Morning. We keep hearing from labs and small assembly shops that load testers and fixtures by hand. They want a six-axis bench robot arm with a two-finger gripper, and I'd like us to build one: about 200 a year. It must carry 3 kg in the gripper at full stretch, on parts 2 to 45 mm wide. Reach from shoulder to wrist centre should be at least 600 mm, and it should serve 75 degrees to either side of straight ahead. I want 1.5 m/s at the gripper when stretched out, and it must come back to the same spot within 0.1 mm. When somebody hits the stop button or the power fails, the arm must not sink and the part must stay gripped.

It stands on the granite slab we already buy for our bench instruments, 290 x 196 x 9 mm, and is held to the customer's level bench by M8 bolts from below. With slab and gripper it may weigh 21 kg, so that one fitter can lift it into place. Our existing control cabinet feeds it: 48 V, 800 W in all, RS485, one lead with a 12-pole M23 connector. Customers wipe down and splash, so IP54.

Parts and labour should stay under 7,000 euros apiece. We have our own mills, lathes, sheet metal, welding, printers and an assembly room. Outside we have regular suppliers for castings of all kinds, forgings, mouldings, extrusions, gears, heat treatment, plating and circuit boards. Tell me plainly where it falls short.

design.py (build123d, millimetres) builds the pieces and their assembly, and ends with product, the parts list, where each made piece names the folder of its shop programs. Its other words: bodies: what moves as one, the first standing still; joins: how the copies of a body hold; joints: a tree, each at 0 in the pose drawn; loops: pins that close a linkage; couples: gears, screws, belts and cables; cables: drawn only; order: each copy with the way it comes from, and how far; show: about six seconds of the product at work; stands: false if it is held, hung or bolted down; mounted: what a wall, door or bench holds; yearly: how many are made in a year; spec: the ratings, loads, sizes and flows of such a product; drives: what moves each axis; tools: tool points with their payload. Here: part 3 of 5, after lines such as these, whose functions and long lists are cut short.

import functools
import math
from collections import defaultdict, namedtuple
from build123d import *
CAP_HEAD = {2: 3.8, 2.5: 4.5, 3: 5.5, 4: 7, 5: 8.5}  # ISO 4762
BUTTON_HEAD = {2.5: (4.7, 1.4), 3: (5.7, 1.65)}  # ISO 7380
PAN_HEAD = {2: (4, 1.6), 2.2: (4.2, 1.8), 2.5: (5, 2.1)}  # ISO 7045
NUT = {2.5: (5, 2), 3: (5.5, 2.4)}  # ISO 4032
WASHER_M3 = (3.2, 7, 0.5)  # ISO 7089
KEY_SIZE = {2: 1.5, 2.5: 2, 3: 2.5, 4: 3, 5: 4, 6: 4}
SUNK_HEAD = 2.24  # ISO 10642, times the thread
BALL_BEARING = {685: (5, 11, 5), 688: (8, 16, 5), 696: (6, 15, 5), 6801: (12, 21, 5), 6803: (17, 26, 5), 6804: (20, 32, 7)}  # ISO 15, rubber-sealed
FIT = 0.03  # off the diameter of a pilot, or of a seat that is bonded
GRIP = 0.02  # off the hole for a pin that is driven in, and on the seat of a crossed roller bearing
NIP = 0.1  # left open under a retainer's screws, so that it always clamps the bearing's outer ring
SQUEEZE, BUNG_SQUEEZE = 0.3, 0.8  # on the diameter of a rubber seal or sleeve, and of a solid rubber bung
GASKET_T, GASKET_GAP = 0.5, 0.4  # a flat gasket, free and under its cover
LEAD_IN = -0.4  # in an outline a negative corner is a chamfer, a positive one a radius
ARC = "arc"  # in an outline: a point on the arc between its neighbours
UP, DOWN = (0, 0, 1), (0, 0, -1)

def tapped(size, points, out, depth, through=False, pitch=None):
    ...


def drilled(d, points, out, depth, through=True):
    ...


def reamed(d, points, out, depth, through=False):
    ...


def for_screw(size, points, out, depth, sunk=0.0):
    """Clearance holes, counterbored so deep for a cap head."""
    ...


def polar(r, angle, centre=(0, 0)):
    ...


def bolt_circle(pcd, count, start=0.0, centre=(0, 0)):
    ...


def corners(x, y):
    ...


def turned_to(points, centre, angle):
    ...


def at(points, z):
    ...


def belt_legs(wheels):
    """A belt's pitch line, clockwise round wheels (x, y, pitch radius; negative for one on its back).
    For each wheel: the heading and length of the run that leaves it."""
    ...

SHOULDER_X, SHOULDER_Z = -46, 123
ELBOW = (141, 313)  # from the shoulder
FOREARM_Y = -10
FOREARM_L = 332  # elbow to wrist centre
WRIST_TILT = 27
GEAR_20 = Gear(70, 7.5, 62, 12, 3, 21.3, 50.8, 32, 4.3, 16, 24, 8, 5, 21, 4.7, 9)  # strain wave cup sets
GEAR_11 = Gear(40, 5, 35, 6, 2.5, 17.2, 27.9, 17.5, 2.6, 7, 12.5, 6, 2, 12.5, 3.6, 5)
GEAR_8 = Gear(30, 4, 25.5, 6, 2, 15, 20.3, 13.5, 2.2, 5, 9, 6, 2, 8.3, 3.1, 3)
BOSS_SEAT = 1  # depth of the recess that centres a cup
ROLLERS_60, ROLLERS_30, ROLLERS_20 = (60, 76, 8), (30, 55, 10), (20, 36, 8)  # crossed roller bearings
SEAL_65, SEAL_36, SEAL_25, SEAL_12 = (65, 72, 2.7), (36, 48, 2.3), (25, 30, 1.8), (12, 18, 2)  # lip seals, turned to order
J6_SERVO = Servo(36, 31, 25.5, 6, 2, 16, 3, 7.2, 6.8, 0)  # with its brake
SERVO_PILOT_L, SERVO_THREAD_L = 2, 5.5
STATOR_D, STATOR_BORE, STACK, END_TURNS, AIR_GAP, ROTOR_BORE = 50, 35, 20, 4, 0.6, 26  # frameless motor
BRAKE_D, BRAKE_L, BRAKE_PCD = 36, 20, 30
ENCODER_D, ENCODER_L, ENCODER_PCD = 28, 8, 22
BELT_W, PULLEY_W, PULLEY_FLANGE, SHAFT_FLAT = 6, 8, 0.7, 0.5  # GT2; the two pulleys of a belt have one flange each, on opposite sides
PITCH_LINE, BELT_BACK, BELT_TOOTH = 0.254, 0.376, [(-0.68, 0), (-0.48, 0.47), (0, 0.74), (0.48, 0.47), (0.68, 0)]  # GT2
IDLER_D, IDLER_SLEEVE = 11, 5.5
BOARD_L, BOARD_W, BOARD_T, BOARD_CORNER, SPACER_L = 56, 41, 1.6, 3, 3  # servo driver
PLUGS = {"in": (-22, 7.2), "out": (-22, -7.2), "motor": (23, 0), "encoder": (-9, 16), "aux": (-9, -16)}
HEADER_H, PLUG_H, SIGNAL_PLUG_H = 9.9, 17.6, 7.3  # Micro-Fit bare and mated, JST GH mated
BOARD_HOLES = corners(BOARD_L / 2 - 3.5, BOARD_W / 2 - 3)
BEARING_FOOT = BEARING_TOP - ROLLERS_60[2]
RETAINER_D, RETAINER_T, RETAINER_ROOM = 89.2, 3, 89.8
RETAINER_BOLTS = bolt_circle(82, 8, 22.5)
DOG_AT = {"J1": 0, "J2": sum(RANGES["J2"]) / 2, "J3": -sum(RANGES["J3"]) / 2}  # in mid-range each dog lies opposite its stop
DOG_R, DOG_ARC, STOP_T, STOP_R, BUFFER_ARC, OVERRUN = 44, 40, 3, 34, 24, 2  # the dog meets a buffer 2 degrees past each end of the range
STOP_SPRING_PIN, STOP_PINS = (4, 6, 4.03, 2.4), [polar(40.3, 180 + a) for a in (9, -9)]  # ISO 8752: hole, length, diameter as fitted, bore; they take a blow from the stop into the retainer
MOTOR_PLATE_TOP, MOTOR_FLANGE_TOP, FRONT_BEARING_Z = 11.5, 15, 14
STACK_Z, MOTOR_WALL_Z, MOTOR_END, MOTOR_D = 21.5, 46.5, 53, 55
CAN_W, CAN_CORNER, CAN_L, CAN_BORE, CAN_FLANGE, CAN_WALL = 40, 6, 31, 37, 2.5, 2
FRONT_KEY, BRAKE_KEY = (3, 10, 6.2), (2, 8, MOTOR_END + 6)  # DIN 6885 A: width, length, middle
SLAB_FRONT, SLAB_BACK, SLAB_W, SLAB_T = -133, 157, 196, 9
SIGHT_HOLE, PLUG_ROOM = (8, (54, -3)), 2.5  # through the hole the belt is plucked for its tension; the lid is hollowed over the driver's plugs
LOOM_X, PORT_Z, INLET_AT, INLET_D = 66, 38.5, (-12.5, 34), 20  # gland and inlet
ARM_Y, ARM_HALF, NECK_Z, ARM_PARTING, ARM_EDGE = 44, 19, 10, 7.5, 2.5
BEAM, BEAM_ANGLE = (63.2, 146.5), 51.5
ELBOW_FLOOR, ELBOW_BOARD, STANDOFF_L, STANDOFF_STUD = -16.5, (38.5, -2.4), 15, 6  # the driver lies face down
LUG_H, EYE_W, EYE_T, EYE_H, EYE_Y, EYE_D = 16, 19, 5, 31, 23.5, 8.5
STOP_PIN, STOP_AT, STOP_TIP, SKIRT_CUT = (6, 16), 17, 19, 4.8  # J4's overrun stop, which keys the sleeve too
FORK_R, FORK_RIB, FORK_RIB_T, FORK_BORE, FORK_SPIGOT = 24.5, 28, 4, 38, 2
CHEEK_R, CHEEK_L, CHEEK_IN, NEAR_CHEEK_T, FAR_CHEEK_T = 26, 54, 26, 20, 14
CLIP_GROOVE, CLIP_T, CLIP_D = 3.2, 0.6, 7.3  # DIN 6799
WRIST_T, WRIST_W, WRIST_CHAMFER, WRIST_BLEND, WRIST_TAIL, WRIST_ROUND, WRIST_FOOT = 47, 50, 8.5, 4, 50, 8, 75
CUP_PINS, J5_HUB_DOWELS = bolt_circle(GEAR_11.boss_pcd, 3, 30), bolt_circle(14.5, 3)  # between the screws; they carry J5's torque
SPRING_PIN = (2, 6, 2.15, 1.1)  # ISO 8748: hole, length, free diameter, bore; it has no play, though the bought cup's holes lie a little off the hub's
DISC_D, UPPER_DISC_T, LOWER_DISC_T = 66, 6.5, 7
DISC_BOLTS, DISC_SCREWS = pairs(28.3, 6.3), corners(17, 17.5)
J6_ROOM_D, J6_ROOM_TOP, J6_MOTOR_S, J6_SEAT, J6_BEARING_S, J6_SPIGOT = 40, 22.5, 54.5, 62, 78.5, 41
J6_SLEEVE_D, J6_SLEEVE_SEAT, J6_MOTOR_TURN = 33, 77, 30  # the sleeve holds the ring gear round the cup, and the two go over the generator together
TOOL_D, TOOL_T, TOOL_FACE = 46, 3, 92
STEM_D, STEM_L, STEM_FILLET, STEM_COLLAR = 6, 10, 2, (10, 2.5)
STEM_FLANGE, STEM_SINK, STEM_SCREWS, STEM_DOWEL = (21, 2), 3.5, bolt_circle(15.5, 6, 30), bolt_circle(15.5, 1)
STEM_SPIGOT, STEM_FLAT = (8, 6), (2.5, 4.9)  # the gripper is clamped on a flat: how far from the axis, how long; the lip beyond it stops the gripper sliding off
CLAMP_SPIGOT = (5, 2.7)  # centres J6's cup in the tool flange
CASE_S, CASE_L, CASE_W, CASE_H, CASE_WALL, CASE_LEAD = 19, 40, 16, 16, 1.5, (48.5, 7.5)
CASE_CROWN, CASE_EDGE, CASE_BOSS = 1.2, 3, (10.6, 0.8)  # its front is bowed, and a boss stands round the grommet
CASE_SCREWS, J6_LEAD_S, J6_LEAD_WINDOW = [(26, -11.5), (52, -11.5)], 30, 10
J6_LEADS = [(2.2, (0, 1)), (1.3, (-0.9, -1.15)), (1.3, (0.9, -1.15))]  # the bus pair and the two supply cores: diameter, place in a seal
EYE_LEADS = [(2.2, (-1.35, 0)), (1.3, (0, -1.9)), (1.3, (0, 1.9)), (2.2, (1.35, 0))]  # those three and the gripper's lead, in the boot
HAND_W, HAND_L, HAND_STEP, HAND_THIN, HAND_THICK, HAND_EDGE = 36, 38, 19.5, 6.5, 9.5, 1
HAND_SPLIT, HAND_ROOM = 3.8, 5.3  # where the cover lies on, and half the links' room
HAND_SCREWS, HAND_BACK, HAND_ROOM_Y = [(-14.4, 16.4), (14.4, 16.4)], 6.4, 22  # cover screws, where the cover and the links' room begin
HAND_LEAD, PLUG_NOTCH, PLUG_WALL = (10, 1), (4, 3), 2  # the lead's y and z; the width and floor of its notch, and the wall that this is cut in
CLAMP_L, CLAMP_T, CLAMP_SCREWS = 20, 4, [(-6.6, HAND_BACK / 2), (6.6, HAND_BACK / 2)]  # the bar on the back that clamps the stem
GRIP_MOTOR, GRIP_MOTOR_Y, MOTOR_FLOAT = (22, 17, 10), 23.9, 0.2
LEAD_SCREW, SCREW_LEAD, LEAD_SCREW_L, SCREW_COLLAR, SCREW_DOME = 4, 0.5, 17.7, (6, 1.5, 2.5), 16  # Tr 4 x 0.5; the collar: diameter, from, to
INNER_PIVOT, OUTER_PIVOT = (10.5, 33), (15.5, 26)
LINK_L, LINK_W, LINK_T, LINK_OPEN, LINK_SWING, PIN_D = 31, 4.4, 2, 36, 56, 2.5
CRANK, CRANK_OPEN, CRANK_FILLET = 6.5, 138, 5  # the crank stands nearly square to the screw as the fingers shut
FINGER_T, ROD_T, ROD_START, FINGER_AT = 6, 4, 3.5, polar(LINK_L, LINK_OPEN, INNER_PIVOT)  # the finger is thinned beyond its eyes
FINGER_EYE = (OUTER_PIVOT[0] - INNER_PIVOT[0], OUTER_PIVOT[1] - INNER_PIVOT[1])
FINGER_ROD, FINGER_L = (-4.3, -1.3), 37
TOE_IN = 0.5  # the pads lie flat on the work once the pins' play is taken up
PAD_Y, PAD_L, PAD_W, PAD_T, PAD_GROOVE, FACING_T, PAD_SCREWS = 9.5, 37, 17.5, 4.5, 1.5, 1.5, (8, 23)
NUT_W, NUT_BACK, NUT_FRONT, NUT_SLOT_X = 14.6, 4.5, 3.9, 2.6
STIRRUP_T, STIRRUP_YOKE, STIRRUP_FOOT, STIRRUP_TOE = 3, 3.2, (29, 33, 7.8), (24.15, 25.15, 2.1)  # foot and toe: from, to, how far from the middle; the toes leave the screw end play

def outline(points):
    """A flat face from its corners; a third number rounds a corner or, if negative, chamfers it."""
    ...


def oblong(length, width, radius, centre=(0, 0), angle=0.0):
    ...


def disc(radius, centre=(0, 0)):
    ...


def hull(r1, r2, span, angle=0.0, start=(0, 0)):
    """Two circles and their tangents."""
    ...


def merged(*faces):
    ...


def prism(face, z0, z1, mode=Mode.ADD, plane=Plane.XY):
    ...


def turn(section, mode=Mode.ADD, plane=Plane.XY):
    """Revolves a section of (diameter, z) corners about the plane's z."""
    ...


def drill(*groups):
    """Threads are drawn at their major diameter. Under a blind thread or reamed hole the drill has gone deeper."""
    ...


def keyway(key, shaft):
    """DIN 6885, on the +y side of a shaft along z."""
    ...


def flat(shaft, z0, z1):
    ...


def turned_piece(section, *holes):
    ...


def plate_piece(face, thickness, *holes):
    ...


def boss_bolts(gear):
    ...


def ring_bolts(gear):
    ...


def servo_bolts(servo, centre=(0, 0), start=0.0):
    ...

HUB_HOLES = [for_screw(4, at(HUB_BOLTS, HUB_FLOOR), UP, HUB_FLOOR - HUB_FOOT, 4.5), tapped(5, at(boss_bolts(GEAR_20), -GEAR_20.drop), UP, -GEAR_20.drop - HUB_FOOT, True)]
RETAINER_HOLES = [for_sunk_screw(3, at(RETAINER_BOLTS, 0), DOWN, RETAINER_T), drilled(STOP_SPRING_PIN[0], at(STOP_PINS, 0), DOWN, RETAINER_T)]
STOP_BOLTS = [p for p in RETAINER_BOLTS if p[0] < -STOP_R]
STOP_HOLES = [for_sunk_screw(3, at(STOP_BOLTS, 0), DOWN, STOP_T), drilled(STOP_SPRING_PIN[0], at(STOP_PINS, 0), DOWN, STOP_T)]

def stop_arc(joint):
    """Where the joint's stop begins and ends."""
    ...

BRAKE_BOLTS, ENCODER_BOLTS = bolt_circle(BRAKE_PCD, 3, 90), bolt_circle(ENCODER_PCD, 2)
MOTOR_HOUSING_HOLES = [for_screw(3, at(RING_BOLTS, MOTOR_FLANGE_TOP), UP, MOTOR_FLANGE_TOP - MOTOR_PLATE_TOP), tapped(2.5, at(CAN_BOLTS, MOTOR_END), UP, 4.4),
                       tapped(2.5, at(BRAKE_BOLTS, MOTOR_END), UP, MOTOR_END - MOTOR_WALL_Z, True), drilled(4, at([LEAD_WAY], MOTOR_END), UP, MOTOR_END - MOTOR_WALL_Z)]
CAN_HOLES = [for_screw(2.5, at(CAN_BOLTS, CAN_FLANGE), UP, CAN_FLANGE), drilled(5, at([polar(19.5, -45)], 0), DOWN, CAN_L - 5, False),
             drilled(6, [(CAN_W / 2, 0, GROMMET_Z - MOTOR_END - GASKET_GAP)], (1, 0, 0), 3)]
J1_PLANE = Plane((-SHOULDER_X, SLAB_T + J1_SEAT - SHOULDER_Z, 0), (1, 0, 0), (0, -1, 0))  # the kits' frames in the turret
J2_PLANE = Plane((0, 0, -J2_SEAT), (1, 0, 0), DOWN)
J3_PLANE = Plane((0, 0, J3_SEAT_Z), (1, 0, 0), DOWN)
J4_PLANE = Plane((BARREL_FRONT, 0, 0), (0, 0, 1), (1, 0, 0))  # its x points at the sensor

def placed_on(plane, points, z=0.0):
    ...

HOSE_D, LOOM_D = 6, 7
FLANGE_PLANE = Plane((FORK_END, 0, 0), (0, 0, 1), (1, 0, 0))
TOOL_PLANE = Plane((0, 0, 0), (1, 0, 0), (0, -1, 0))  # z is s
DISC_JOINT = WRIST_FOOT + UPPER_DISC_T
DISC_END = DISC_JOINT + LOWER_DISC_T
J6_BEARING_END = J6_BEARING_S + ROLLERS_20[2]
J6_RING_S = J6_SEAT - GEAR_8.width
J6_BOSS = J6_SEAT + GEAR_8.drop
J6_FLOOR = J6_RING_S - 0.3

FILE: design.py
J6_HOUSING = [(J6_SERVO.pilot + FIT, J6_MOTOR_S, -0.3), (J6_ROOM_D - 3, J6_MOTOR_S, LEAD_IN), (J6_ROOM_D - 3, WRIST_FOOT - 6), (J6_ROOM_D - FIT, WRIST_FOOT - 4.5), (J6_ROOM_D - FIT, WRIST_FOOT),
              (DISC_D, WRIST_FOOT, 1), (DISC_D, DISC_JOINT, -0.5), (J6_SPIGOT, DISC_JOINT, LEAD_IN), (J6_SPIGOT, J6_SLEEVE_SEAT), (J6_SLEEVE_D, J6_SLEEVE_SEAT, LEAD_IN),
              (J6_SLEEVE_D, J6_FLOOR), (J6_SERVO.pilot + FIT, J6_FLOOR)]
J6_HOUSING_HOLES = [for_screw(3, at(DISC_BOLTS, DISC_JOINT), UP, UPPER_DISC_T), for_screw(2.5, at(DISC_SCREWS, DISC_JOINT), UP, UPPER_DISC_T, 3),
                    for_screw(2, at(servo_bolts(J6_SERVO, start=J6_MOTOR_TURN), J6_FLOOR), UP, J6_FLOOR - J6_MOTOR_S, 2),
                    drilled(CAP_HEAD[2] + 0.5, at(ring_bolts(GEAR_8), J6_FLOOR), UP, J6_FLOOR - J6_MOTOR_S)]
J6_SLEEVE = [(GEAR_8.od + FIT, J6_RING_S + 0.3, -0.3), (J6_SLEEVE_D - 0.3, J6_RING_S + 0.3, -0.3), (J6_SLEEVE_D - 0.3, J6_SLEEVE_SEAT), (J6_SPIGOT - FIT, J6_SLEEVE_SEAT, LEAD_IN),
             (J6_SPIGOT - FIT, J6_BEARING_END - 2 * NIP, LEAD_IN), (ROLLERS_20[1], J6_BEARING_END - 2 * NIP, LEAD_IN), (ROLLERS_20[1], J6_BEARING_S), (29, J6_BEARING_S),
             (29, J6_SEAT + 7), (21.4, J6_SEAT + 7), (21.4, J6_SEAT), (GEAR_8.od + FIT, J6_SEAT)]
J6_SLEEVE_HOLES = [tapped(2, at(ring_bolts(GEAR_8), J6_SEAT), DOWN, 4.8)]
J6_CAP = [(J6_SPIGOT, DISC_JOINT + NIP, LEAD_IN), (DISC_D, DISC_JOINT + NIP, -0.5), (DISC_D, DISC_END, 1), (SEAL_25[1], DISC_END, -0.3), (SEAL_25[1], J6_BEARING_END), (J6_SPIGOT, J6_BEARING_END)]
J6_CAP_HOLES = [for_screw(3, at(DISC_BOLTS, DISC_END), UP, LOWER_DISC_T)]
TOOL_BACK = J6_BEARING_S  # flush with the pressed inner ring: the clamp disc lies solid on the flange, and its rim keeps the ring
TOOL_FLANGE = [(0, TOOL_BACK), (ROLLERS_20[0] + GRIP, TOOL_BACK, LEAD_IN), (ROLLERS_20[0] + GRIP, J6_BEARING_END), (SEAL_25[0], J6_BEARING_END, -0.3), (SEAL_25[0], TOOL_FACE - TOOL_T),
               (TOOL_D, TOOL_FACE - TOOL_T, LEAD_IN), (TOOL_D, TOOL_FACE, 1), (STEM_FLANGE[0], TOOL_FACE, LEAD_IN), (STEM_FLANGE[0], TOOL_FACE - STEM_SINK), (0, TOOL_FACE - STEM_SINK)]
TOOL_FLANGE_HOLES = [tapped(2, at(boss_bolts(GEAR_8), TOOL_BACK), DOWN, 5), tapped(2, at(STEM_SCREWS, TOOL_FACE - STEM_SINK), UP, 4.8),
                     reamed(2 - GRIP, at(STEM_DOWEL, TOOL_FACE - STEM_SINK), UP, 4.5), reamed(CLAMP_SPIGOT[0], [(0, 0, TOOL_BACK)], DOWN, CLAMP_SPIGOT[1] + 0.3)]
J6_CLAMP = [(0, J6_BOSS), (GEAR_8.boss + FIT, J6_BOSS), (GEAR_8.boss + FIT, J6_BOSS - BOSS_SEAT, -0.3), (25, J6_BOSS - BOSS_SEAT, -0.3), (25, J6_BEARING_S),
            (CLAMP_SPIGOT[0] - GRIP, J6_BEARING_S), (CLAMP_SPIGOT[0] - GRIP, J6_BEARING_S + CLAMP_SPIGOT[1], LEAD_IN), (0, J6_BEARING_S + CLAMP_SPIGOT[1])]
J6_CLAMP_HOLES = [for_screw(2, at(boss_bolts(GEAR_8), J6_BEARING_S), UP, J6_BEARING_S - J6_BOSS)]
STEM_NECK, STEM_END = (STEM_FLANGE[1] - STEM_SINK, STEM_L - STEM_COLLAR[1]), STEM_L + STEM_SPIGOT[1]
STEM = [(0, -STEM_SINK), (STEM_FLANGE[0] - FIT, -STEM_SINK, LEAD_IN), (STEM_FLANGE[0] - FIT, STEM_NECK[0], -0.2), (STEM_D, STEM_NECK[0], STEM_FILLET), (STEM_D, STEM_NECK[1], STEM_FILLET),
        (STEM_COLLAR[0], STEM_NECK[1]), (STEM_COLLAR[0], STEM_L), (STEM_SPIGOT[0] - FIT, STEM_L), (STEM_SPIGOT[0] - FIT, STEM_END, LEAD_IN), (0, STEM_END)]

STEM_HOLES = [for_screw(2, at(STEM_SCREWS, STEM_NECK[0]), UP, STEM_FLANGE[1]), reamed(2 + GRIP, at(STEM_DOWEL, -STEM_SINK), DOWN, STEM_FLANGE[1], True)]


def make_j6_housing():
    return turned_piece(J6_HOUSING, *J6_HOUSING_HOLES)


def make_j6_sleeve():
    return turned_piece(J6_SLEEVE, *J6_SLEEVE_HOLES)


def make_j6_bearing_cap():
    return turned_piece(J6_CAP, *J6_CAP_HOLES)


def make_tool_flange():
    return turned_piece(TOOL_FLANGE, *TOOL_FLANGE_HOLES)


def make_j6_clamp_disc():
    return turned_piece(J6_CLAMP, *J6_CLAMP_HOLES)


def make_gripper_stem():
    with BuildPart() as stem:
        turn(STEM)
        with Locations((STEM_FLAT[0], 0, STEM_L)):
            Box(STEM_SPIGOT[0], STEM_SPIGOT[0], STEM_FLAT[1], align=(Align.MIN, Align.CENTER, Align.MIN), mode=Mode.SUBTRACT)
        drill(*STEM_HOLES)
    return stem.part


CASE_SIDE = Plane.XZ.offset(-CASE_W / 2)  # z runs inward from the side with the grommet
CASE_HOLES = [for_screw(2, at(CASE_SCREWS, 2), UP, 2), drilled(6, [(CASE_LEAD[0], CASE_W / 2 + CASE_BOSS[1], CASE_LEAD[1])], (0, 1, 0), CASE_BOSS[1] + CASE_WALL + 0.5)]


def case_shell(less):
    start, end, high = CASE_S + less, CASE_S + CASE_L - less, CASE_H - less
    with BuildPart() as shell:
        prism(outline([(start, 0), (end, 0), (end, high - CASE_CROWN), ((start + end) / 2, high, ARC), (start, high - CASE_CROWN)]), less, CASE_W - less, plane=CASE_SIDE)
        fillet([edge for edge in shell.edges() if edge.center().Z > 1], CASE_EDGE - less)
    return shell.part


def make_wrist_case():
    with BuildPart() as case:
        add(case_shell(0))
        prism(disc(CASE_BOSS[0] / 2, CASE_LEAD), -CASE_BOSS[1], CASE_WALL, plane=CASE_SIDE)
        for s, y in CASE_SCREWS:
            prism(oblong(7, 9, 2, (s, y + 1)), 0, 2)
        add(case_shell(CASE_WALL), mode=Mode.SUBTRACT)
        drill(*CASE_HOLES)
    return case.part


# ---------------------------------------------------------------- gripper

def mirrored(points):
    return [(s * x, y) for x, y in points for s in (1, -1)]


PIVOTS = mirrored([INNER_PIVOT, OUTER_PIVOT])
PIVOT_DEPTH, CLAMP_SEAT = 2.8, 2 * NIP - STEM_FLAT[0]
HAND_MARK = (0, 10, 6, 0.5)  # the round sinking in the front
PIVOT_HOLES = reamed(PIN_D + 0.03, at(PIVOTS, HAND_ROOM), DOWN, PIVOT_DEPTH)
HAND_BODY_HOLES = [tapped(3, at(HAND_SCREWS, -HAND_SPLIT), DOWN, 6.2), tapped(3, at(CLAMP_SCREWS, CLAMP_SEAT), DOWN, 6.6), PIVOT_HOLES,
                   reamed(STEM_SPIGOT[0], [(0, 0, 0)], (0, -1, 0), HAND_BACK, True)]
HAND_COVER_HOLES = [for_screw(3, at(HAND_SCREWS, HAND_THIN), UP, HAND_THIN - HAND_SPLIT), PIVOT_HOLES]
CLAMP_HOLES = for_screw(3, at(CLAMP_SCREWS, 0), DOWN, CLAMP_T)


def hand_plan():
    return oblong(HAND_W, HAND_L, 2.5, (0, HAND_L / 2))


def hand_strip(start, end):
    """The plan between two places along the tool."""
    return (hand_plan() & outline([(-HAND_W, start), (HAND_W, start), (HAND_W, end), (-HAND_W, end)])).faces()[0]


def cover_plan():
    return hand_strip(HAND_BACK + 0.1, HAND_L)


def motor_nest():
    """The servo's outline, with a relief in the side wall at each corner."""
    x, front = GRIP_MOTOR[0] / 2 + 0.05, GRIP_MOTOR_Y + MOTOR_FLOAT
    return outline([(-x, HAND_BACK), (x, HAND_BACK), (x + 1.6, HAND_BACK + 1.6, ARC), (x, HAND_BACK + 3.2), (x, front - 3.2), (x + 1.6, front - 1.6, ARC), (x, front),
                    (-x, front), (-x - 1.6, front - 1.6, ARC), (-x, front - 3.2), (-x, HAND_BACK + 3.2), (-x - 1.6, HAND_BACK + 1.6, ARC)])


def plug_pocket(less=0.0):
    start, end = PLUG_WALL - HAND_W / 2, -GRIP_MOTOR[0] / 2
    return oblong(end - start - less, 2 * (HAND_LEAD[0] - HAND_BACK - less), 1.6, ((start + end - less) / 2, HAND_LEAD[0]))


def plug_notch():
    """Through the wall, and on into the motor's nest."""
    return oblong(HAND_W / 2, PLUG_NOTCH[0], 1.6, (-HAND_W / 2 + PLUG_WALL, HAND_LEAD[0]))


def clamp_seat():
    return oblong(CLAMP_L + 0.4, 3 * HAND_BACK, 2.6)


def foot_pocket():
    start, end, _ = STIRRUP_FOOT
    return oblong(STIRRUP_T + 3.4, end - start + 0.2, 1.6, (0, (start + end) / 2 - 0.1))


def hand_half(start):
    """From z = start to the stepped outer face, with the motor's nest, the links' room and the pocket for the stirrup's foot."""
    with BuildPart() as half:
        prism(hand_plan(), start, HAND_THIN)
        chamfer(half.faces().sort_by(Axis.Z)[-1].edges().filter_by_position(Axis.Y, 0, HAND_L - 3), HAND_EDGE)
        thick = Solid.extrude(hand_plan().moved(Pos(0, 0, start)), (0, 0, HAND_THICK - start))
        thick = thick.chamfer(HAND_EDGE, None, thick.faces().sort_by(Axis.Z)[-1].edges())
        add(thick.split(Plane((0, HAND_STEP, HAND_THIN), z_dir=(0, 1, -1))).split(Plane((0, HAND_STEP - HAND_EDGE, 0), z_dir=(0, 1, 0))))
        prism(motor_nest(), start, GRIP_MOTOR[2] / 2 + 0.05, Mode.SUBTRACT)
        prism(hand_strip(HAND_ROOM_Y, HAND_L), start, HAND_ROOM, Mode.SUBTRACT)
        prism(foot_pocket(), HAND_ROOM, STIRRUP_FOOT[2] + 0.2, Mode.SUBTRACT)
    return half.part


def make_gripper_body():
    with BuildPart() as body:
        prism(hand_plan(), -HAND_THIN, -HAND_SPLIT)
        chamfer(body.faces().sort_by(Axis.Z)[0].edges(), HAND_EDGE)
        prism(hand_strip(0, HAND_BACK), -HAND_THIN, -HAND_SPLIT, Mode.INTERSECT)  # the back keeps its full thickness round the stem
        add(hand_half(-HAND_SPLIT))
        prism(clamp_seat(), -HAND_THIN, CLAMP_SEAT, Mode.SUBTRACT)
        for room in (plug_pocket(), plug_notch()):
            prism(room, -HAND_SPLIT, PLUG_NOTCH[1], Mode.SUBTRACT)
        prism(disc(HAND_MARK[2], HAND_MARK[:2]), HAND_THIN - HAND_MARK[3], HAND_THIN, Mode.SUBTRACT)
        drill(*HAND_BODY_HOLES)
    return body.part


def make_gripper_cover():
    with BuildPart() as cover:
        add(hand_half(HAND_SPLIT))
        prism(cover_plan(), HAND_SPLIT, HAND_THICK, Mode.INTERSECT)
        drill(*HAND_COVER_HOLES)
    return cover.part


def clamp_outline():
    """Its waist lies in the stem's flat."""
    x, lip, back, front = CLAMP_L / 2, STEM_SPIGOT[0] / 2 - 0.5, 0.1, HAND_BACK - 0.1
    return outline([(-x, back, 1), (x, back, 1), (x, front, 1), (lip + 1, front), (lip, STEM_FLAT[1] - 0.1, 0.5), (-lip, STEM_FLAT[1] - 0.1, 0.5), (-lip - 1, front), (-x, front, 1)])


def make_stem_clamp():
    return plate_piece(clamp_outline(), CLAMP_T, CLAMP_HOLES)


CRANK_PIN = polar(CRANK, CRANK_OPEN - LINK_OPEN)
LINK_HOLES = [reamed(PIN_D - GRIP, at([(0, 0), (LINK_L, 0)], LINK_T), UP, LINK_T, True)]
CRANK_LINK_HOLES = [*LINK_HOLES, reamed(PIN_D - GRIP, at([CRANK_PIN], LINK_T), UP, LINK_T, True)]


def link_outline():
    return hull(LINK_W / 2, LINK_W / 2, LINK_L)


def crank_link_outline():
    plan = merged(link_outline(), hull(LINK_W / 2, LINK_W / 2, CRANK, CRANK_OPEN - LINK_OPEN))
    return plan.fillet_2d(CRANK_FILLET, [plan.vertices().sort_by_distance((LINK_W / 2, LINK_W / 2))[0]])


def make_outer_link():
    return plate_piece(link_outline(), LINK_T, *LINK_HOLES)


def make_crank_link():
    return plate_piece(crank_link_outline(), LINK_T, *CRANK_LINK_HOLES)


ROD_PLANE = Plane.XY.rotated((0, 0, TOE_IN))
FINGER_HOLES = [reamed(PIN_D + 0.03, at([(0, 0), FINGER_EYE], FINGER_T), UP, FINGER_T, True),
                tapped(2, placed_on(ROD_PLANE, [(FINGER_ROD[1], PAD_Y + y) for y in PAD_SCREWS], FINGER_T / 2), tuple(ROD_PLANE.x_dir), FINGER_ROD[1] - FINGER_ROD[0], True)]


def finger_outline():
    inner, outer = FINGER_ROD
    eyes = hull(2.5, 2.5, math.hypot(*FINGER_EYE), math.degrees(math.atan2(FINGER_EYE[1], FINGER_EYE[0])))
    return merged(eyes, ROD_PLANE * outline([(-1.5, -1.5), (1.5, 1.5), (outer, 6, 2), (outer, FINGER_L, 0.5), (inner, FINGER_L, 0.5), (inner, 4, 2)]))


def rod_side():
    return outline([(-FINGER_L / 4, ROD_START), (FINGER_L / 4, ROD_START), (FINGER_L / 4, FINGER_L + 1), (-FINGER_L / 4, FINGER_L + 1)])


def make_finger():
    with BuildPart() as finger:
        prism(finger_outline(), 0, FINGER_T)
        for z in (0, (FINGER_T + ROD_T) / 2):
            prism(rod_side(), z, z + (FINGER_T - ROD_T) / 2, Mode.SUBTRACT)
        drill(*FINGER_HOLES)
    return finger.part


def pad_outline():
    return outline([(-PAD_W / 2, 0, 2), (PAD_W / 2, 0, 2), (PAD_W / 2, PAD_L, PAD_W / 2), (-PAD_W / 2, PAD_L, PAD_W / 2)])


PAD_HOLES = [for_screw(2, [(0, y, 0) for y in PAD_SCREWS], DOWN, PAD_T, 1.7)]


def make_finger_pad():
    with BuildPart() as pad:
        prism(pad_outline(), 0, PAD_T)
        fillet(pad.faces().sort_by(Axis.Z)[-1].edges(), 1.2)
        prism(outline(corners(ROD_T / 2 + 0.1, FINGER_L - PAD_Y + 0.2)), PAD_T - PAD_GROOVE, PAD_T, Mode.SUBTRACT)
        drill(*PAD_HOLES)
    return pad.part


def make_pad_facing():
    return plate_piece(pad_outline(), FACING_T)


def stirrup_outline():
    """Its legs guide the nut. The lead screw's thrust, up to 800 N, goes into the yoke on closing and into the toes on opening, and never into the servo."""
    (start, end, foot), (heel, seat, toe), tip = STIRRUP_FOOT, STIRRUP_TOE, GRIP_MOTOR_Y + LEAD_SCREW_L
    inner, outer, relief = FINGER_T / 2 + 0.2, HAND_ROOM - 0.1, 0.5
    half = [(inner - 2 * relief, tip), (inner - relief, tip + relief, ARC), (inner, tip), (inner, seat), (toe, seat), (toe, heel), (outer, heel, 0.4), (outer, start),
            (foot, start, 0.4), (foot, end), (outer, end), (outer, tip + STIRRUP_YOKE, 1.5)]
    return outline(half + [(-p[0], *p[1:]) for p in half[::-1]])


def make_thrust_stirrup():
    return plate_piece(stirrup_outline(), STIRRUP_T)


NUT_HOLES = [tapped(LEAD_SCREW, [(0, NUT_FRONT, 0)], (0, 1, 0), NUT_BACK + NUT_FRONT, True, SCREW_LEAD)]
NUT_SLOT = PIN_D + 0.08


def nut_outline():
    return outline([(-NUT_W / 2, -NUT_BACK), (NUT_W / 2, -NUT_BACK), (NUT_W / 2, NUT_FRONT), (-NUT_W / 2, NUT_FRONT)])


def nut_slots():
    return [hull(NUT_SLOT / 2, NUT_SLOT / 2, NUT_W / 2, angle, polar(NUT_SLOT_X + NUT_SLOT / 2, angle)) for angle in (0, 180)]


def make_gripper_nut():
    with BuildPart() as nut:
        prism(nut_outline(), -FINGER_T / 2, FINGER_T / 2)
        for slot in nut_slots():
            prism(slot, -FINGER_T / 2, FINGER_T / 2, Mode.SUBTRACT)
        drill(*NUT_HOLES)
    return nut.part


DRIVER_HOLES = [drilled(2.7, at(BOARD_HOLES, BOARD_T), UP, BOARD_T)]


def make_driver_board():
    return plate_piece(oblong(BOARD_L, BOARD_W, BOARD_CORNER), BOARD_T, *DRIVER_HOLES)


# ---------------------------------------------------------------- bought: fasteners

STANDOFF_THREAD = tapped(2.5, [(0, 0, STANDOFF_L)], UP, 6)


def hexagon(flats):
    return outline(bolt_circle(flats / math.cos(math.pi / 6), 6))


def shank(d, length):
    return [(0, -length), (d, -length, -0.12 * d), (d, 0)]


def make_cap_screw(d, length):
    with BuildPart() as screw:
        turn([*shank(d, length), (CAP_HEAD[d], 0), (CAP_HEAD[d], d, -0.1 * d), (0, d)])
        prism(hexagon(KEY_SIZE[d]), 0.45 * d, d, Mode.SUBTRACT)
    return screw.part


def make_button_screw(d, length):
    head, high = BUTTON_HEAD[d]
    with BuildPart() as screw:
        turn([*shank(d, length), (head, 0), (head, 0.15 * high), (0.76 * head, 0.66 * high, ARC), (0.42 * head, high), (0, high)])
        prism(hexagon(KEY_SIZE[d] - 0.5), 0.3 * high, high, Mode.SUBTRACT)
    return screw.part


def make_pan_screw(d, length):
    head, high = PAN_HEAD[d]
    with BuildPart() as screw:
        turn([*shank(d, length), (head, 0), (head, 0.42 * high), (0.84 * head, 0.76 * high, ARC), (0.58 * head, high), (0, high)])
        for size in ((d / 2, d / 10), (d / 10, d / 2)):
            prism(outline(corners(*size)), 0.4 * high, high, Mode.SUBTRACT)
    return screw.part


def make_sunk_screw(d, length):
    head = SUNK_HEAD * d
    with BuildPart() as screw:
        turn([*shank(d, length)[:2], (d, (d - head) / 2), (head, 0), (0, 0)])
        prism(hexagon(2 * d / 3), -0.44 * d, 0, Mode.SUBTRACT)
    return screw.part


def make_standoff():
    with BuildPart() as standoff:
        turn([*shank(2.5, STANDOFF_STUD), (0, 0)])
        prism(hexagon(NUT[2.5][0]), 0, STANDOFF_L)
        drill(STANDOFF_THREAD)
    return standoff.part


def make_washer():
    inner, outer, high = WASHER_M3
    return turned_piece([(inner, 0), (outer, 0), (outer, high), (inner, high)])


def make_wave_washer(size):
    inner, outer, sheet, high = size
    wave = (high - sheet) / 2
    rims = [Edge.make_spline([(*polar(d / 2, a), wave + wave * math.cos(math.radians(3 * a))) for a in range(0, 360, 10)], periodic=True) for d in (inner, outer)]
    with BuildPart() as washer:
        extrude(Face.make_surface_from_curves(*rims), sheet, dir=UP)
    return washer.part


def make_pulley_clip():
    with BuildPart() as clip:
        turn([(CLIP_GROOVE, 0), (CLIP_D, 0), (CLIP_D, CLIP_T), (CLIP_GROOVE, CLIP_T)])
        prism(outline([(0, 1.35), (1, 1.35), (CLIP_D, 4), (CLIP_D, -4), (1, -1.35), (0, -1.35)]), 0, CLIP_T, Mode.SUBTRACT)
    return clip.part


def make_nut(d):
    flats, high = NUT[d]
    with BuildPart() as nut:
        turn([(d, 0), (1.2 * flats, 0, -0.1 * flats), (1.2 * flats, high, -0.1 * flats), (d, high)])
        prism(hexagon(flats), 0, high, Mode.INTERSECT)
    return nut.part


def make_pin(d, length):
    return turned_piece([(0, 0), (d, 0, -0.1 * d), (d, length, -0.1 * d), (0, length)])


def make_pull_dowel():
    with BuildPart() as dowel:
        add(make_pin(*STOP_PIN))
        drill(drilled(3.3, [(0, 0, STOP_PIN[1])], UP, 7, False))
    return dowel.part


def make_spring_pin(size):
    """Drawn as a plain tube, a little larger than its hole."""
    _, length, free, hollow = size
    return turned_piece([(hollow, 0), (free, 0, -0.2), (free, length, -0.2), (hollow, length)])


def make_key(width, length):
    return plate_piece(hull(width / 2, width / 2, length - width, start=((width - length) / 2, 0)), width)


def make_spacer():
    return turned_piece([(2.7, 0), (5, 0), (5, SPACER_L), (2.7, SPACER_L)])


# ---------------------------------------------------------------- bought: bearings, seals and gears

def make_ball_ring(number, inner):
    d, od, width = BALL_BEARING[number]
    split = d + 0.32 * (od - d)
    return turned_piece([(d, 0), (split, 0), (split, width), (d, width)] if inner else [(split, 0), (od, 0, -0.3), (od, width, -0.3), (split, width)])


def make_roller_ring(size, inner):
    """The row of crossed rollers is drawn as a ridge on the inner ring."""
    d, od, width = size
    pitch, ridge, middle = (d + od) / 2, 0.22 * width, width / 2
    if inner:
        return turned_piece([(d, 0, -0.3), (pitch - 0.5, 0), (pitch - 0.5, middle - ridge), (pitch, middle - ridge), (pitch + 2 * ridge, middle), (pitch, middle + ridge),
                             (pitch - 0.5, middle + ridge), (pitch - 0.5, width), (d, width, -0.3)])
    return turned_piece([(pitch + 0.5, 0), (od, 0, -0.3), (od, width, -0.3), (pitch + 0.5, width), (pitch + 0.5, middle + ridge), (pitch + 0.5 + 2 * ridge, middle), (pitch + 0.5, middle - ridge)])


def make_lip_seal(size):
    """Drawn free: its rim is squeezed in the bore, and its lip stretched on the shaft."""
    d, od, width = size[0] - SQUEEZE, size[1] + SQUEEZE, size[2]
    return turned_piece([(od, 0, -0.2), (od, width), (od - 1.4, width), (od - 1.4, 0.7), (d + 2, 0.7), (d + 1.2, width), (d, width), (d, width - 0.8), (d + 1, 0)])


def shaft_section(d, key=0):
    """A bore with a DIN 6885 keyway or, without one, with a flat."""
    if key:
        return merged(disc(d / 2), outline(turned_to(corners(key / 2, key / 2), (0, d / 2), 0)))
    half = math.sqrt(SHAFT_FLAT * (d - SHAFT_FLAT))
    return outline([(half, d / 2 - SHAFT_FLAT), (0, -d / 2, ARC), (-half, d / 2 - SHAFT_FLAT)])


def make_circular_spline(gear):
    return turned_piece([(1.002 * gear.pitch_d, 0), (gear.od, 0, -0.3), (gear.od, gear.width, -0.3), (1.002 * gear.pitch_d, gear.width)], spline_holes(gear))


def spline_holes(gear):
    return for_screw(gear.screw, at(ring_bolts(gear), gear.width), UP, gear.width)


def cup_holes(gear):
    return for_screw(gear.boss_screw, at(boss_bolts(gear), gear.boss_t - gear.drop), UP, gear.boss_t)


def make_flexspline(gear):
    """Its fine teeth are drawn as a smooth band."""
    d, wall, low, top = 0.993 * gear.pitch_d, 0.012 * gear.pitch_d, -gear.drop, gear.width - 0.3
    floor = low + BOSS_SEAT + 0.5
    pins = [drilled(SPRING_PIN[0], at(CUP_PINS, low), DOWN, gear.boss_t)] if gear is GEAR_11 else []
    return turned_piece([(gear.bore, low), (gear.boss, low), (gear.boss, floor), (d - wall, floor, 3 * wall), (d - wall, -wall), (d, 0), (d, top), (d - 3 * wall, top),
                         (d - 3 * wall, floor + wall, 2 * wall), (gear.boss, floor + wall), (gear.boss, low + gear.boss_t), (gear.bore, low + gear.boss_t)], cup_holes(gear), *pins)


def make_wave_generator(gear):
    """The cam in its thin ball bearing; the ellipse, a few tenths, is drawn round."""
    d, race, top, end = 0.95 * gear.pitch_d, 0.82 * gear.pitch_d, gear.width - 0.3, gear.width + gear.hub_l
    gap = 0.056 * gear.pitch_d
    with BuildPart() as plug:
        turn([(0, 0), (d, 0, -0.2), (d, top, -0.2), (race + gap, top), (race + gap, top - 1), (race - gap, top - 1), (race - gap, top), (gear.hub, top), (gear.hub, end), (0, end)])
        prism(shaft_section(gear.shaft, FRONT_KEY[0] if gear is GEAR_20 else 0), 0, end, Mode.SUBTRACT)
    return plug.part


def belt_corners(wheels):
    """For each wheel: how far along the loop the belt leaves it, the angle about the wheel's centre at which it does, and its leg."""
    s, found = 0, []
    for k, (wheel, (heading, run, wrap)) in enumerate(zip(wheels, belt_legs(wheels))):
        s += abs(wheel[2]) * wrap * bool(k)
        found.append((s, heading + math.pi / 2, wheel, run, wrap))
        s += run
    return found


def on_belt(wheels, s, out):
    """The point s along the loop, clockwise from where the belt leaves the driven pulley, and so far outside the pitch line."""
    legs = belt_corners(wheels)
    closing = (legs[-1][0] + legs[-1][3] + wheels[0][2] * legs[0][4], *legs[0][1:])
    for leaves, angle, (x, y, r), run, _ in [*legs, closing]:
        if s < leaves:
            return polar(r + out, math.degrees(angle + (leaves - s) / r), (x, y))
        if s <= leaves + run:
            return polar(s - leaves, math.degrees(angle) - 90, polar(r + out, math.degrees(angle), (x, y)))


def belt_phases(wheels):
    """How far the driven pulley and the motor's are turned so that their grooves take the belt's teeth."""
    legs = belt_corners(wheels)
    return [math.degrees(angle + (leaves - 1) % 2 / r) for leaves, angle, (_, _, r), _, _ in (legs[0], legs[-1])]


def make_timing_belt(wheels, teeth):
    back = []
    for _, angle, (x, y, r), _, wrap in belt_corners(wheels):
        arrives, middle, leaves = (polar(r + BELT_BACK, math.degrees(angle + math.copysign(wrap, r) * share), (x, y)) for share in (1, 0.5, 0))
        back += [arrives, (*middle, ARC), leaves]
    inside = [on_belt(wheels, 2 * k + 1 + along, -PITCH_LINE - deep) for k in range(teeth) for along, deep in BELT_TOOTH]
    return plate_piece(Face(outline(back).outer_wire(), [Wire.make_polygon(inside)]), BELT_W)


def make_idler(sleeve):
    """A plain roller on its sleeve; the ball bearings between them are not drawn."""
    if sleeve:
        return turned_piece([(3.1, -0.4), (IDLER_SLEEVE, -0.4), (IDLER_SLEEVE, PULLEY_W), (3.1, PULLEY_W)])
    return turned_piece([(IDLER_SLEEVE + 0.06, 0.3), (IDLER_D, 0.3, -0.3), (IDLER_D, PULLEY_W - 0.3, -0.3), (IDLER_SLEEVE + 0.06, PULLEY_W - 0.3)])


def make_timing_pulley(count, shaft, flange):
    """Its one flange lies below the belt (flange 0) or above it (1)."""
    r = count / math.pi - PITCH_LINE
    groove = [(r, -0.7), (r - 0.75, -0.52), (r - 0.75, 0.52), (r, 0.7)]
    with BuildPart() as pulley:
        prism(outline([polar(radius, 360 * k / count + math.degrees(along / r)) for k in range(count) for radius, along in groove]), PULLEY_FLANGE, PULLEY_W - PULLEY_FLANGE)
        prism(disc(r + 1.6), *((PULLEY_W - PULLEY_FLANGE, PULLEY_W) if flange else (0, PULLEY_FLANGE)))
        prism(shaft_section(shaft), 0, PULLEY_W, Mode.SUBTRACT)
    return pulley.part


# ---------------------------------------------------------------- bought: motors, brakes, sensors and fittings

def servo_threads(servo):
    return tapped(servo.screw, at(servo_bolts(servo), 0), UP, SERVO_THREAD_L)


def make_servo_case(servo):
    """Its face lies on z = 0; bearings, winding and encoder inside are not drawn."""
    room = servo.shaft + 0.1
    back = [(room, -servo.length)] if servo.bore else [(room, 2 - servo.length), (0, 2 - servo.length), (0, -servo.length)]
    return turned_piece([*back, (servo.d, -servo.length, -0.8), (servo.d, 0, -0.3), (servo.pilot, 0), (servo.pilot, SERVO_PILOT_L, -0.2), (servo.pilot - 3, SERVO_PILOT_L),
                         (servo.pilot - 3, 0), (room, 0)], servo_threads(servo))


def make_servo_shaft(servo):
    with BuildPart() as shaft:
        turn([(servo.bore, 2.2 - servo.length), (servo.shaft - FIT, 2.2 - servo.length), (servo.shaft - FIT, servo.shaft_l, -0.2), (servo.bore, servo.shaft_l)])
        flat(servo.shaft, servo.shaft_l - servo.flat_l, servo.shaft_l)
    return shaft.part


def make_stator():
    inner, outer = STATOR_BORE + 2.6, STATOR_D - 3.2
    return turned_piece([(STATOR_BORE, 0), (inner, 0), (inner, -END_TURNS, 1), (outer, -END_TURNS, 1), (outer, 0), (STATOR_D, 0), (STATOR_D, STACK), (outer, STACK),
                         (outer, STACK + END_TURNS, 1), (inner, STACK + END_TURNS, 1), (inner, STACK), (STATOR_BORE, STACK)])


def make_rotor():
    d = STATOR_BORE - 2 * AIR_GAP
    return turned_piece([(ROTOR_BORE, -2), (d, -2), (d, STACK + 2), (ROTOR_BORE, STACK + 2)])


BRAKE_HOLES = [for_screw(2.5, at(BRAKE_BOLTS, BRAKE_L), UP, BRAKE_L, 9), tapped(2, at(ENCODER_BOLTS, BRAKE_L), UP, 5)]
ENCODER_HOLES = for_screw(2, at(ENCODER_BOLTS, ENCODER_L), UP, ENCODER_L, 2.2)


def make_brake_body():
    return turned_piece([(14.4, 0), (BRAKE_D, 0, -0.3), (BRAKE_D, BRAKE_L, -0.3), (14.4, BRAKE_L), (14.4, 4.1), (24.4, 4.1), (24.4, 1.9), (14.4, 1.9)], *BRAKE_HOLES)


def make_brake_disc():
    with BuildPart() as rotor:
        turn([(0, 2), (24, 2), (24, 4), (14, 4), (14, 2 + BRAKE_KEY[1]), (0, 2 + BRAKE_KEY[1])])
        prism(shaft_section(8, BRAKE_KEY[0]), 0, BRAKE_L, Mode.SUBTRACT)
    return rotor.part


def make_encoder_case():
    return turned_piece([(8.6, 0), (ENCODER_D, 0), (ENCODER_D, ENCODER_L, -0.4), (0, ENCODER_L), (0, ENCODER_L - 0.7), (16.4, ENCODER_L - 0.7), (16.4, 1), (8.6, 1)], ENCODER_HOLES)


def make_encoder_hub():
    return turned_piece([(8, 1.2), (16, 1.2), (16, ENCODER_L - 1), (8, ENCODER_L - 1)])


def make_grip_motor():
    """Its lead screw leaves along z from the face on z = 0."""
    with BuildPart() as motor:
        prism(oblong(GRIP_MOTOR[0], GRIP_MOTOR[2], 0.5), -GRIP_MOTOR[1], 0)
        prism(disc(LEAD_SCREW / 2 + 0.03), -6, 0, Mode.SUBTRACT)
    return motor.part


def make_grip_screw():
    collar, start, end = SCREW_COLLAR
    dome = [(2 * r, LEAD_SCREW_L - SCREW_DOME + math.sqrt(SCREW_DOME ** 2 - r ** 2)) for r in (1.4, 0.7, 0)]
    return turned_piece([(0, -5.9), (LEAD_SCREW, -5.9), (LEAD_SCREW, start), (collar, start), (collar, end), (LEAD_SCREW, end), (LEAD_SCREW, LEAD_SCREW_L - 0.5), dome[0], (*dome[1], ARC), dome[2]])


GLAND_L, SENSOR_L, INLET_L = 22, 18, 14


def make_gland():
    with BuildPart() as gland:
        turn([(0, -8), (12, -8), (12, 5.5), (16.7, 5.5), (16.7, 16), (15, 19.3, ARC), (12, GLAND_L), (0, GLAND_L)])
        prism(hexagon(15), 0, 3.5)
        prism(disc(LOOM_D / 2), -8, GLAND_L, Mode.SUBTRACT)
    return gland.part


def pierced(leads, z, depth):
    """A hole for each lead, which the rubber grips all round."""
    return [drilled(d, at([place], z), UP, depth) for d, place in leads]


def grommet_section(hole, wall, neck=6):
    return [(hole, -wall - 1.5), (9, -wall - 1.5, 0.6), (9, -wall), (neck, -wall), (neck, 0), (9, 0), (9, 1.5, 0.6), (hole, 1.5)]


def make_grommet():
    return turned_piece(grommet_section(4, CAN_W / 2 - CAN_BORE / 2))


def make_wrist_grommet():
    return turned_piece(grommet_section(0, CASE_BOSS[1] + CASE_WALL, 6 + SQUEEZE), *pierced(J6_LEADS, 1.5, 6))


def bung_section(hole):
    d = hole + BUNG_SQUEEZE
    return [(0, -3), (d, -3, 2 * LEAD_IN), (d, 0), (d + 1, 0), (d + 1, 0.8), (0, 0.8)]


def make_lead_seal():
    return turned_piece(bung_section(J6_LEAD_WINDOW), *pierced(J6_LEADS, 0.8, 4))


def make_sight_plug():
    return turned_piece(bung_section(SIGHT_HOLE[0]))


def make_gripper_plug():
    """Moulded on the lead, in the gripper's frame. It slides down onto the servo's contacts, and its neck takes the lead's pull into the wall."""
    wall, (width, floor) = Plane((-HAND_W / 2, *HAND_LEAD), (0, 1, 0), (-1, 0, 0)), PLUG_NOTCH
    with BuildPart() as plug:
        prism(plug_pocket(0.1), -HAND_SPLIT, floor)
        prism(oblong(PLUG_WALL + 1, width + 0.1, 0.1, (-(HAND_W - PLUG_WALL - 1) / 2, HAND_LEAD[0])), -HAND_SPLIT, floor)
        turn([(0, 0), (5.5, 0), (5.5, 2, 0.8), (0, 2)], plane=wall)
    return plug.part


BOOT_L = 6


def make_hose_boot():
    """It grips the hose's end, sits tight in the eye, and seals and holds each lead."""
    return turned_piece([(LOOM_D, -BOOT_L), (EYE_D + 1, -BOOT_L, 0.8), (EYE_D + 1, 0), (EYE_D + SQUEEZE, 0), (EYE_D + SQUEEZE, EYE_T, LEAD_IN), (0, EYE_T), (0, 0), (LOOM_D, 0)],
                        *pierced(EYE_LEADS, EYE_T, EYE_T))


TIE_W, BUNDLE_D, TAG_T, TAG_L = 2.5, 4.2, 0.3, 10.5


def make_cable_tie(d):
    with BuildPart() as tie:
        prism(merged(disc(d / 2 + 0.8), oblong(3.4, 4.4, 0.4, (d / 2 + 1.7, 0))), 0, TIE_W)
        prism(disc(d / 2), 0, TIE_W, Mode.SUBTRACT)
    return tie.part


def make_earth_tag():
    return plate_piece(merged(disc(2.75), hull(1.5, 1.5, TAG_L)), TAG_T, drilled(3.2, [(0, 0, TAG_T)], UP, TAG_T), drilled(1.4, [(TAG_L, 0, TAG_T)], UP, TAG_T))

def make_connector(size):
    """A header with its keyed plug latched in."""
    with BuildPart() as connector:
        prism(oblong(*size, 0.3), 0, HEADER_H)
        prism(oblong(size[0] - 0.5, size[1] - 2.8, 0.3), HEADER_H, PLUG_H)
        prism(oblong(2.4, 3.4, 0.3, (size[0] / 2 + 0.6, 0)), HEADER_H - 3, PLUG_H - 2)
    return connector.part


def make_inlet():
    with BuildPart() as inlet:
        turn([(0, -8), (INLET_D, -8, -0.6), (INLET_D, 0), (25.4, 0), (25.4, 4), (23, 4), (23, INLET_L, -0.6), (18, INLET_L), (18, 6), (0, 6)])
        prism(outline(corners(14, 12)), -8, INLET_L, Mode.INTERSECT)
        prism(oblong(2, 2, 0.4, (0, 8.8)), 6, INLET_L - 1)
        for pin in bolt_circle(12, 9, 110) + bolt_circle(5, 3, 90):
            prism(disc(0.5, pin), 6, INLET_L - 2)
    return inlet.part


def make_home_sensor():
    return turned_piece([(0, 0), (5, 0, -0.4), (5, SENSOR_L, -0.4), (0, SENSOR_L)])


# ---------------------------------------------------------------- frames

def side_frame(x, y, z):
    """x along the arm's plane, y up, z toward the viewer."""
    return Plane((x, y, z), (1, 0, 0), (0, -1, 0)).location


def facing(point, out):
    return Plane(point, z_dir=out).location


def lift(z):
    return Pos(0, 0, z)


FLIP = Rot(0, 180, 0)
ELBOW_X, ELBOW_Z = SHOULDER_X + ELBOW[0], SHOULDER_Z + ELBOW[1]
BASE = lift(SLAB_T)
TURRET = side_frame(SHOULDER_X, 0, SHOULDER_Z)
ARM = side_frame(SHOULDER_X, ARM_Y, SHOULDER_Z)
HOUSING = side_frame(ELBOW_X, FOREARM_Y, ELBOW_Z)
FORK = side_frame(ELBOW_X - FOREARM_L, FOREARM_Y, ELBOW_Z)
WRIST = FORK * Rot(0, 0, -WRIST_TILT)
J1, J2, J3, J4 = TURRET * J1_PLANE.location, TURRET * J2_PLANE.location, HOUSING * J3_PLANE.location, HOUSING * J4_PLANE.location
TOOL = WRIST * TOOL_PLANE.location
HAND = WRIST * Plane((0, -TOOL_FACE - STEM_L, 0), DOWN, (-1, 0, 0)).location
ON_BEAM = ARM * Pos(*BEAM) * Rot(0, 0, BEAM_ANGLE)
NEAR_CHEEK, FAR_CHEEK = FORK * lift(CHEEK_IN), FORK * lift(-CHEEK_IN) * Rot(180, 0, 0)
SLED = FORK * FLANGE_PLANE.location * lift(FORK_SPIGOT)


def point(frame, x=0.0, y=0.0, z=0.0):
    return [round(v, 3) for v in (frame * Pos(x, y, z)).position]


def direction(frame, way=UP):
    return [round(v, 5) for v in (frame * Pos(*way)).position - frame.position]


# ---------------------------------------------------------------- copies, and the order in which they go together

# Every machine screw goes in with medium thread lock, and cap screws are of class 12.9; "glue" on a round seat is retaining compound.
# Leads are drawn in as each link goes on, and their contacts are then latched into the plugs; the covers over the drivers close last.
# Sealing compound goes between the forearm tube and the fork's flange, and between the fork and its two cheeks.
PLACES, BODIES, JOINS, ORDER, CLOSING = defaultdict(list), defaultdict(list), [], [], []


def fit(name, body, *places):
    """Enters copies of a piece on a body, and gives their names."""
    first = len(PLACES[name]) + 1
    PLACES[name] += places
    copies = [f"{name}-{first + k}" for k in range(len(places))]
    BODIES[body] += copies
    return copies


def step(copies, frame=None, travel=0.0, way=UP):
    """Brought in along the frame's z over this travel; from below if it is negative."""
    if frame is None:
        return {"put": copies}
    return {"put": copies, "from": direction(frame, [math.copysign(1, travel) * v for v in way]), "travel": abs(travel)}


def put(name, body, place, travel=0.0, way=UP):
    return step(fit(name, body, place), place if travel else None, travel, way)


def aside(name, steps, frame, travel):
    """A group that is built on the bench, and the step that brings it in."""
    ORDER.append({"group": name, "steps": steps})
    return step(["@" + name], frame, travel)


def screws(name, body, frame, holes, travel, under=0.0):
    """A screw in each of these holes, seated on their counterbore, or on what lies between."""
    seat = under - (holes.sink[1] if holes.sink else 0)
    return step(fit(name, body, *(frame * facing(p, holes.out) * lift(seat) for p in holes.points)), frame, travel, holes.out)


def join(kind, a, b):
    """Joins the copies last entered of two pieces."""
    JOINS.append([last(a), last(b), kind])


def last(name):
    return f"{name}-{len(PLACES[name])}"


def bearing(name, outer_body, inner_body, place, travel):
    return step(fit(name + " outer ring", outer_body, place) + fit(name + " inner ring", inner_body, place), place, travel)


def servo(name, case_body, shaft_body, place, travel=0.0, turned=0.0):
    return step(fit(name, case_body, place) + fit(name + " shaft", shaft_body, place * Rot(0, 0, turned)), place if travel else None, travel)


def key(spec, shaft, body, frame):
    return put(f"Key {spec[0]}x{spec[1]}", body, frame * keyway(spec, shaft)[0].location, 8)


def dowels(name, body, into, travel, *places):
    """Pins that are driven into the copy last entered of a piece."""
    pins = fit(name, body, *places)
    JOINS.extend([pin, last(into), "press"] for pin in pins)
    return step(pins, places[0], travel)


def plugged_board(body, board, travel):
    """A driver board with its three power connectors."""
    steps = [put("Driver board", body, board)]
    for name, socket in (("Bus connector", "in"), ("Bus connector", "out"), ("Motor connector", "motor")):
        steps.append(put(name, body, board * Pos(*PLUGS[socket], BOARD_T), 5))
        join("solder", name, "Driver board")
    return aside(last("Driver board").lower(), steps, board, travel)


def driver(body, place, screw, travel):
    """A driver board on four spacers; place is the floor that they stand on."""
    spacers = fit("Spacer", body, *(place * Pos(*p) for p in BOARD_HOLES))
    board = place * lift(SPACER_L)
    return [step(spacers, place, travel), plugged_board(body, board, travel), screws(screw, body, board, DRIVER_HOLES[0], travel)]


def output_bearing(joint, kit, carrier, output):
    """Hub, crossed roller bearing, retainer, seal and overrun stop of J1, J2 or J3, from the side away from the motor."""
    ring, stop = kit * lift(BEARING_FOOT - RETAINER_T), kit * lift(BEARING_FOOT - RETAINER_T - STOP_T)
    start, end = stop_arc(joint)
    steps = [aside(joint + " hub", [put("Joint hub", output, kit), bearing("Joint bearing", carrier, output, kit * lift(BEARING_FOOT), -25)], kit, -40)]
    sunk = RETAINER_HOLES[0]._replace(points=at([p for p in RETAINER_BOLTS if p not in STOP_BOLTS], 0))
    steps += [aside(joint + " retainer", [put("Bearing retainer", carrier, ring), put("Joint seal", carrier, ring, -8)], kit, -25), screws("Sunk screw M3x8", carrier, ring, sunk, 25),
              put(joint + " stop", carrier, stop, -15), screws("Sunk screw M3x12", carrier, stop, STOP_HOLES[0], 25),
              dowels("Stop pin", carrier, "Bearing retainer", -15, *(stop * Pos(*p, -2 * NIP) for p in STOP_PINS))]
    JOINS.extend([pin, last(joint + " stop"), "press"] for pin in steps[-1]["put"])
    for angle in (start - BUFFER_ARC, end):
        steps.append(put("Stop buffer", carrier, stop * Rot(0, 0, angle), -15))
        join("glue", "Stop buffer", "Bearing retainer")  # by its flat side, and hard against the stop
    join("press", "Joint bearing inner ring", "Joint hub")
    join("press", "Joint seal", "Bearing retainer")
    return [*steps, put("Stop ring", output, kit * Rot(0, 0, DOG_AT[joint]), -20)]


def cup_gear(kit, carrier, output):
    """The hub's bolts, the cup and its ring gear, from the motor's side."""
    return [screws("Cap screw M4x10", output, kit, HUB_HOLES[0], 75), put("Flexspline 20", output, kit, 60),
            screws("Cap screw M5x10", output, kit, cup_holes(GEAR_20), 65), put("Circular spline 20", carrier, kit, 40)]


def joint_motor(joint, kit):
    """The frameless motor of J2 or J3 with its brake and encoder."""
    arm, rotor = "upper arm", joint + " rotor"
    brake, encoder, cover = kit * lift(MOTOR_END), kit * lift(MOTOR_END + BRAKE_L), kit * lift(MOTOR_END + GASKET_GAP)
    shaft = [put("Rotor shaft", rotor, kit), put("Motor rotor", rotor, kit * lift(STACK_Z), -45), key(FRONT_KEY, GEAR_20.shaft, rotor, kit)]
    motor = [put("Motor housing", arm, kit), bearing("Bearing 688", arm, rotor, kit * lift(MOTOR_WALL_Z), -45), put("Motor stator", arm, kit * lift(STACK_Z), -40),
             aside(joint + " shaft", shaft, kit, -75)]
    join("glue", "Motor rotor", "Rotor shaft")
    join("glue", "Motor stator", "Motor housing")
    join("press", "Bearing 688 inner ring", "Rotor shaft")
    motor += [aside(joint + " motor plate", [put("Motor plate", arm, kit), bearing("Bearing 6801", arm, rotor, kit * lift(FRONT_BEARING_Z), 10)], kit, -25),
              put("Wave generator 20", rotor, kit, -20), key(BRAKE_KEY, 8, rotor, kit),
              step(fit("Brake", arm, brake) + fit("Brake disc", rotor, brake), kit, 35), screws("Cap screw M2.5x16", arm, brake, BRAKE_HOLES[0], 35),
              step(fit("Encoder", arm, encoder) + fit("Encoder hub", rotor, encoder), kit, 15), screws("Cap screw M2x10", arm, encoder, ENCODER_HOLES, 20)]
    join("press", "Bearing 6801 inner ring", "Rotor shaft")
    join("glue", "Wave generator 20", "Rotor shaft")
    join("glue", "Encoder hub", "Rotor shaft")
    grommet = put("Grommet", arm, cover * facing(CAN_HOLES[2].points[0], (1, 0, 0)), 8)
    return [aside(joint + " motor", motor, kit, 45), screws("Cap screw M3x20", arm, kit, MOTOR_HOUSING_HOLES[0], 90), put("Motor gasket", arm, brake, 35),
            aside(joint + " cover", [put("Motor cover", arm, cover), grommet], kit, 35), screws("Cap screw M2.5x6", arm, cover, CAN_HOLES[0], 40)]


def tied(name, body, *places):
    """Cable ties behind a wall, which take the pull off the leads."""
    return {"put": fit(name, body, *places), "in_place": "tied"}
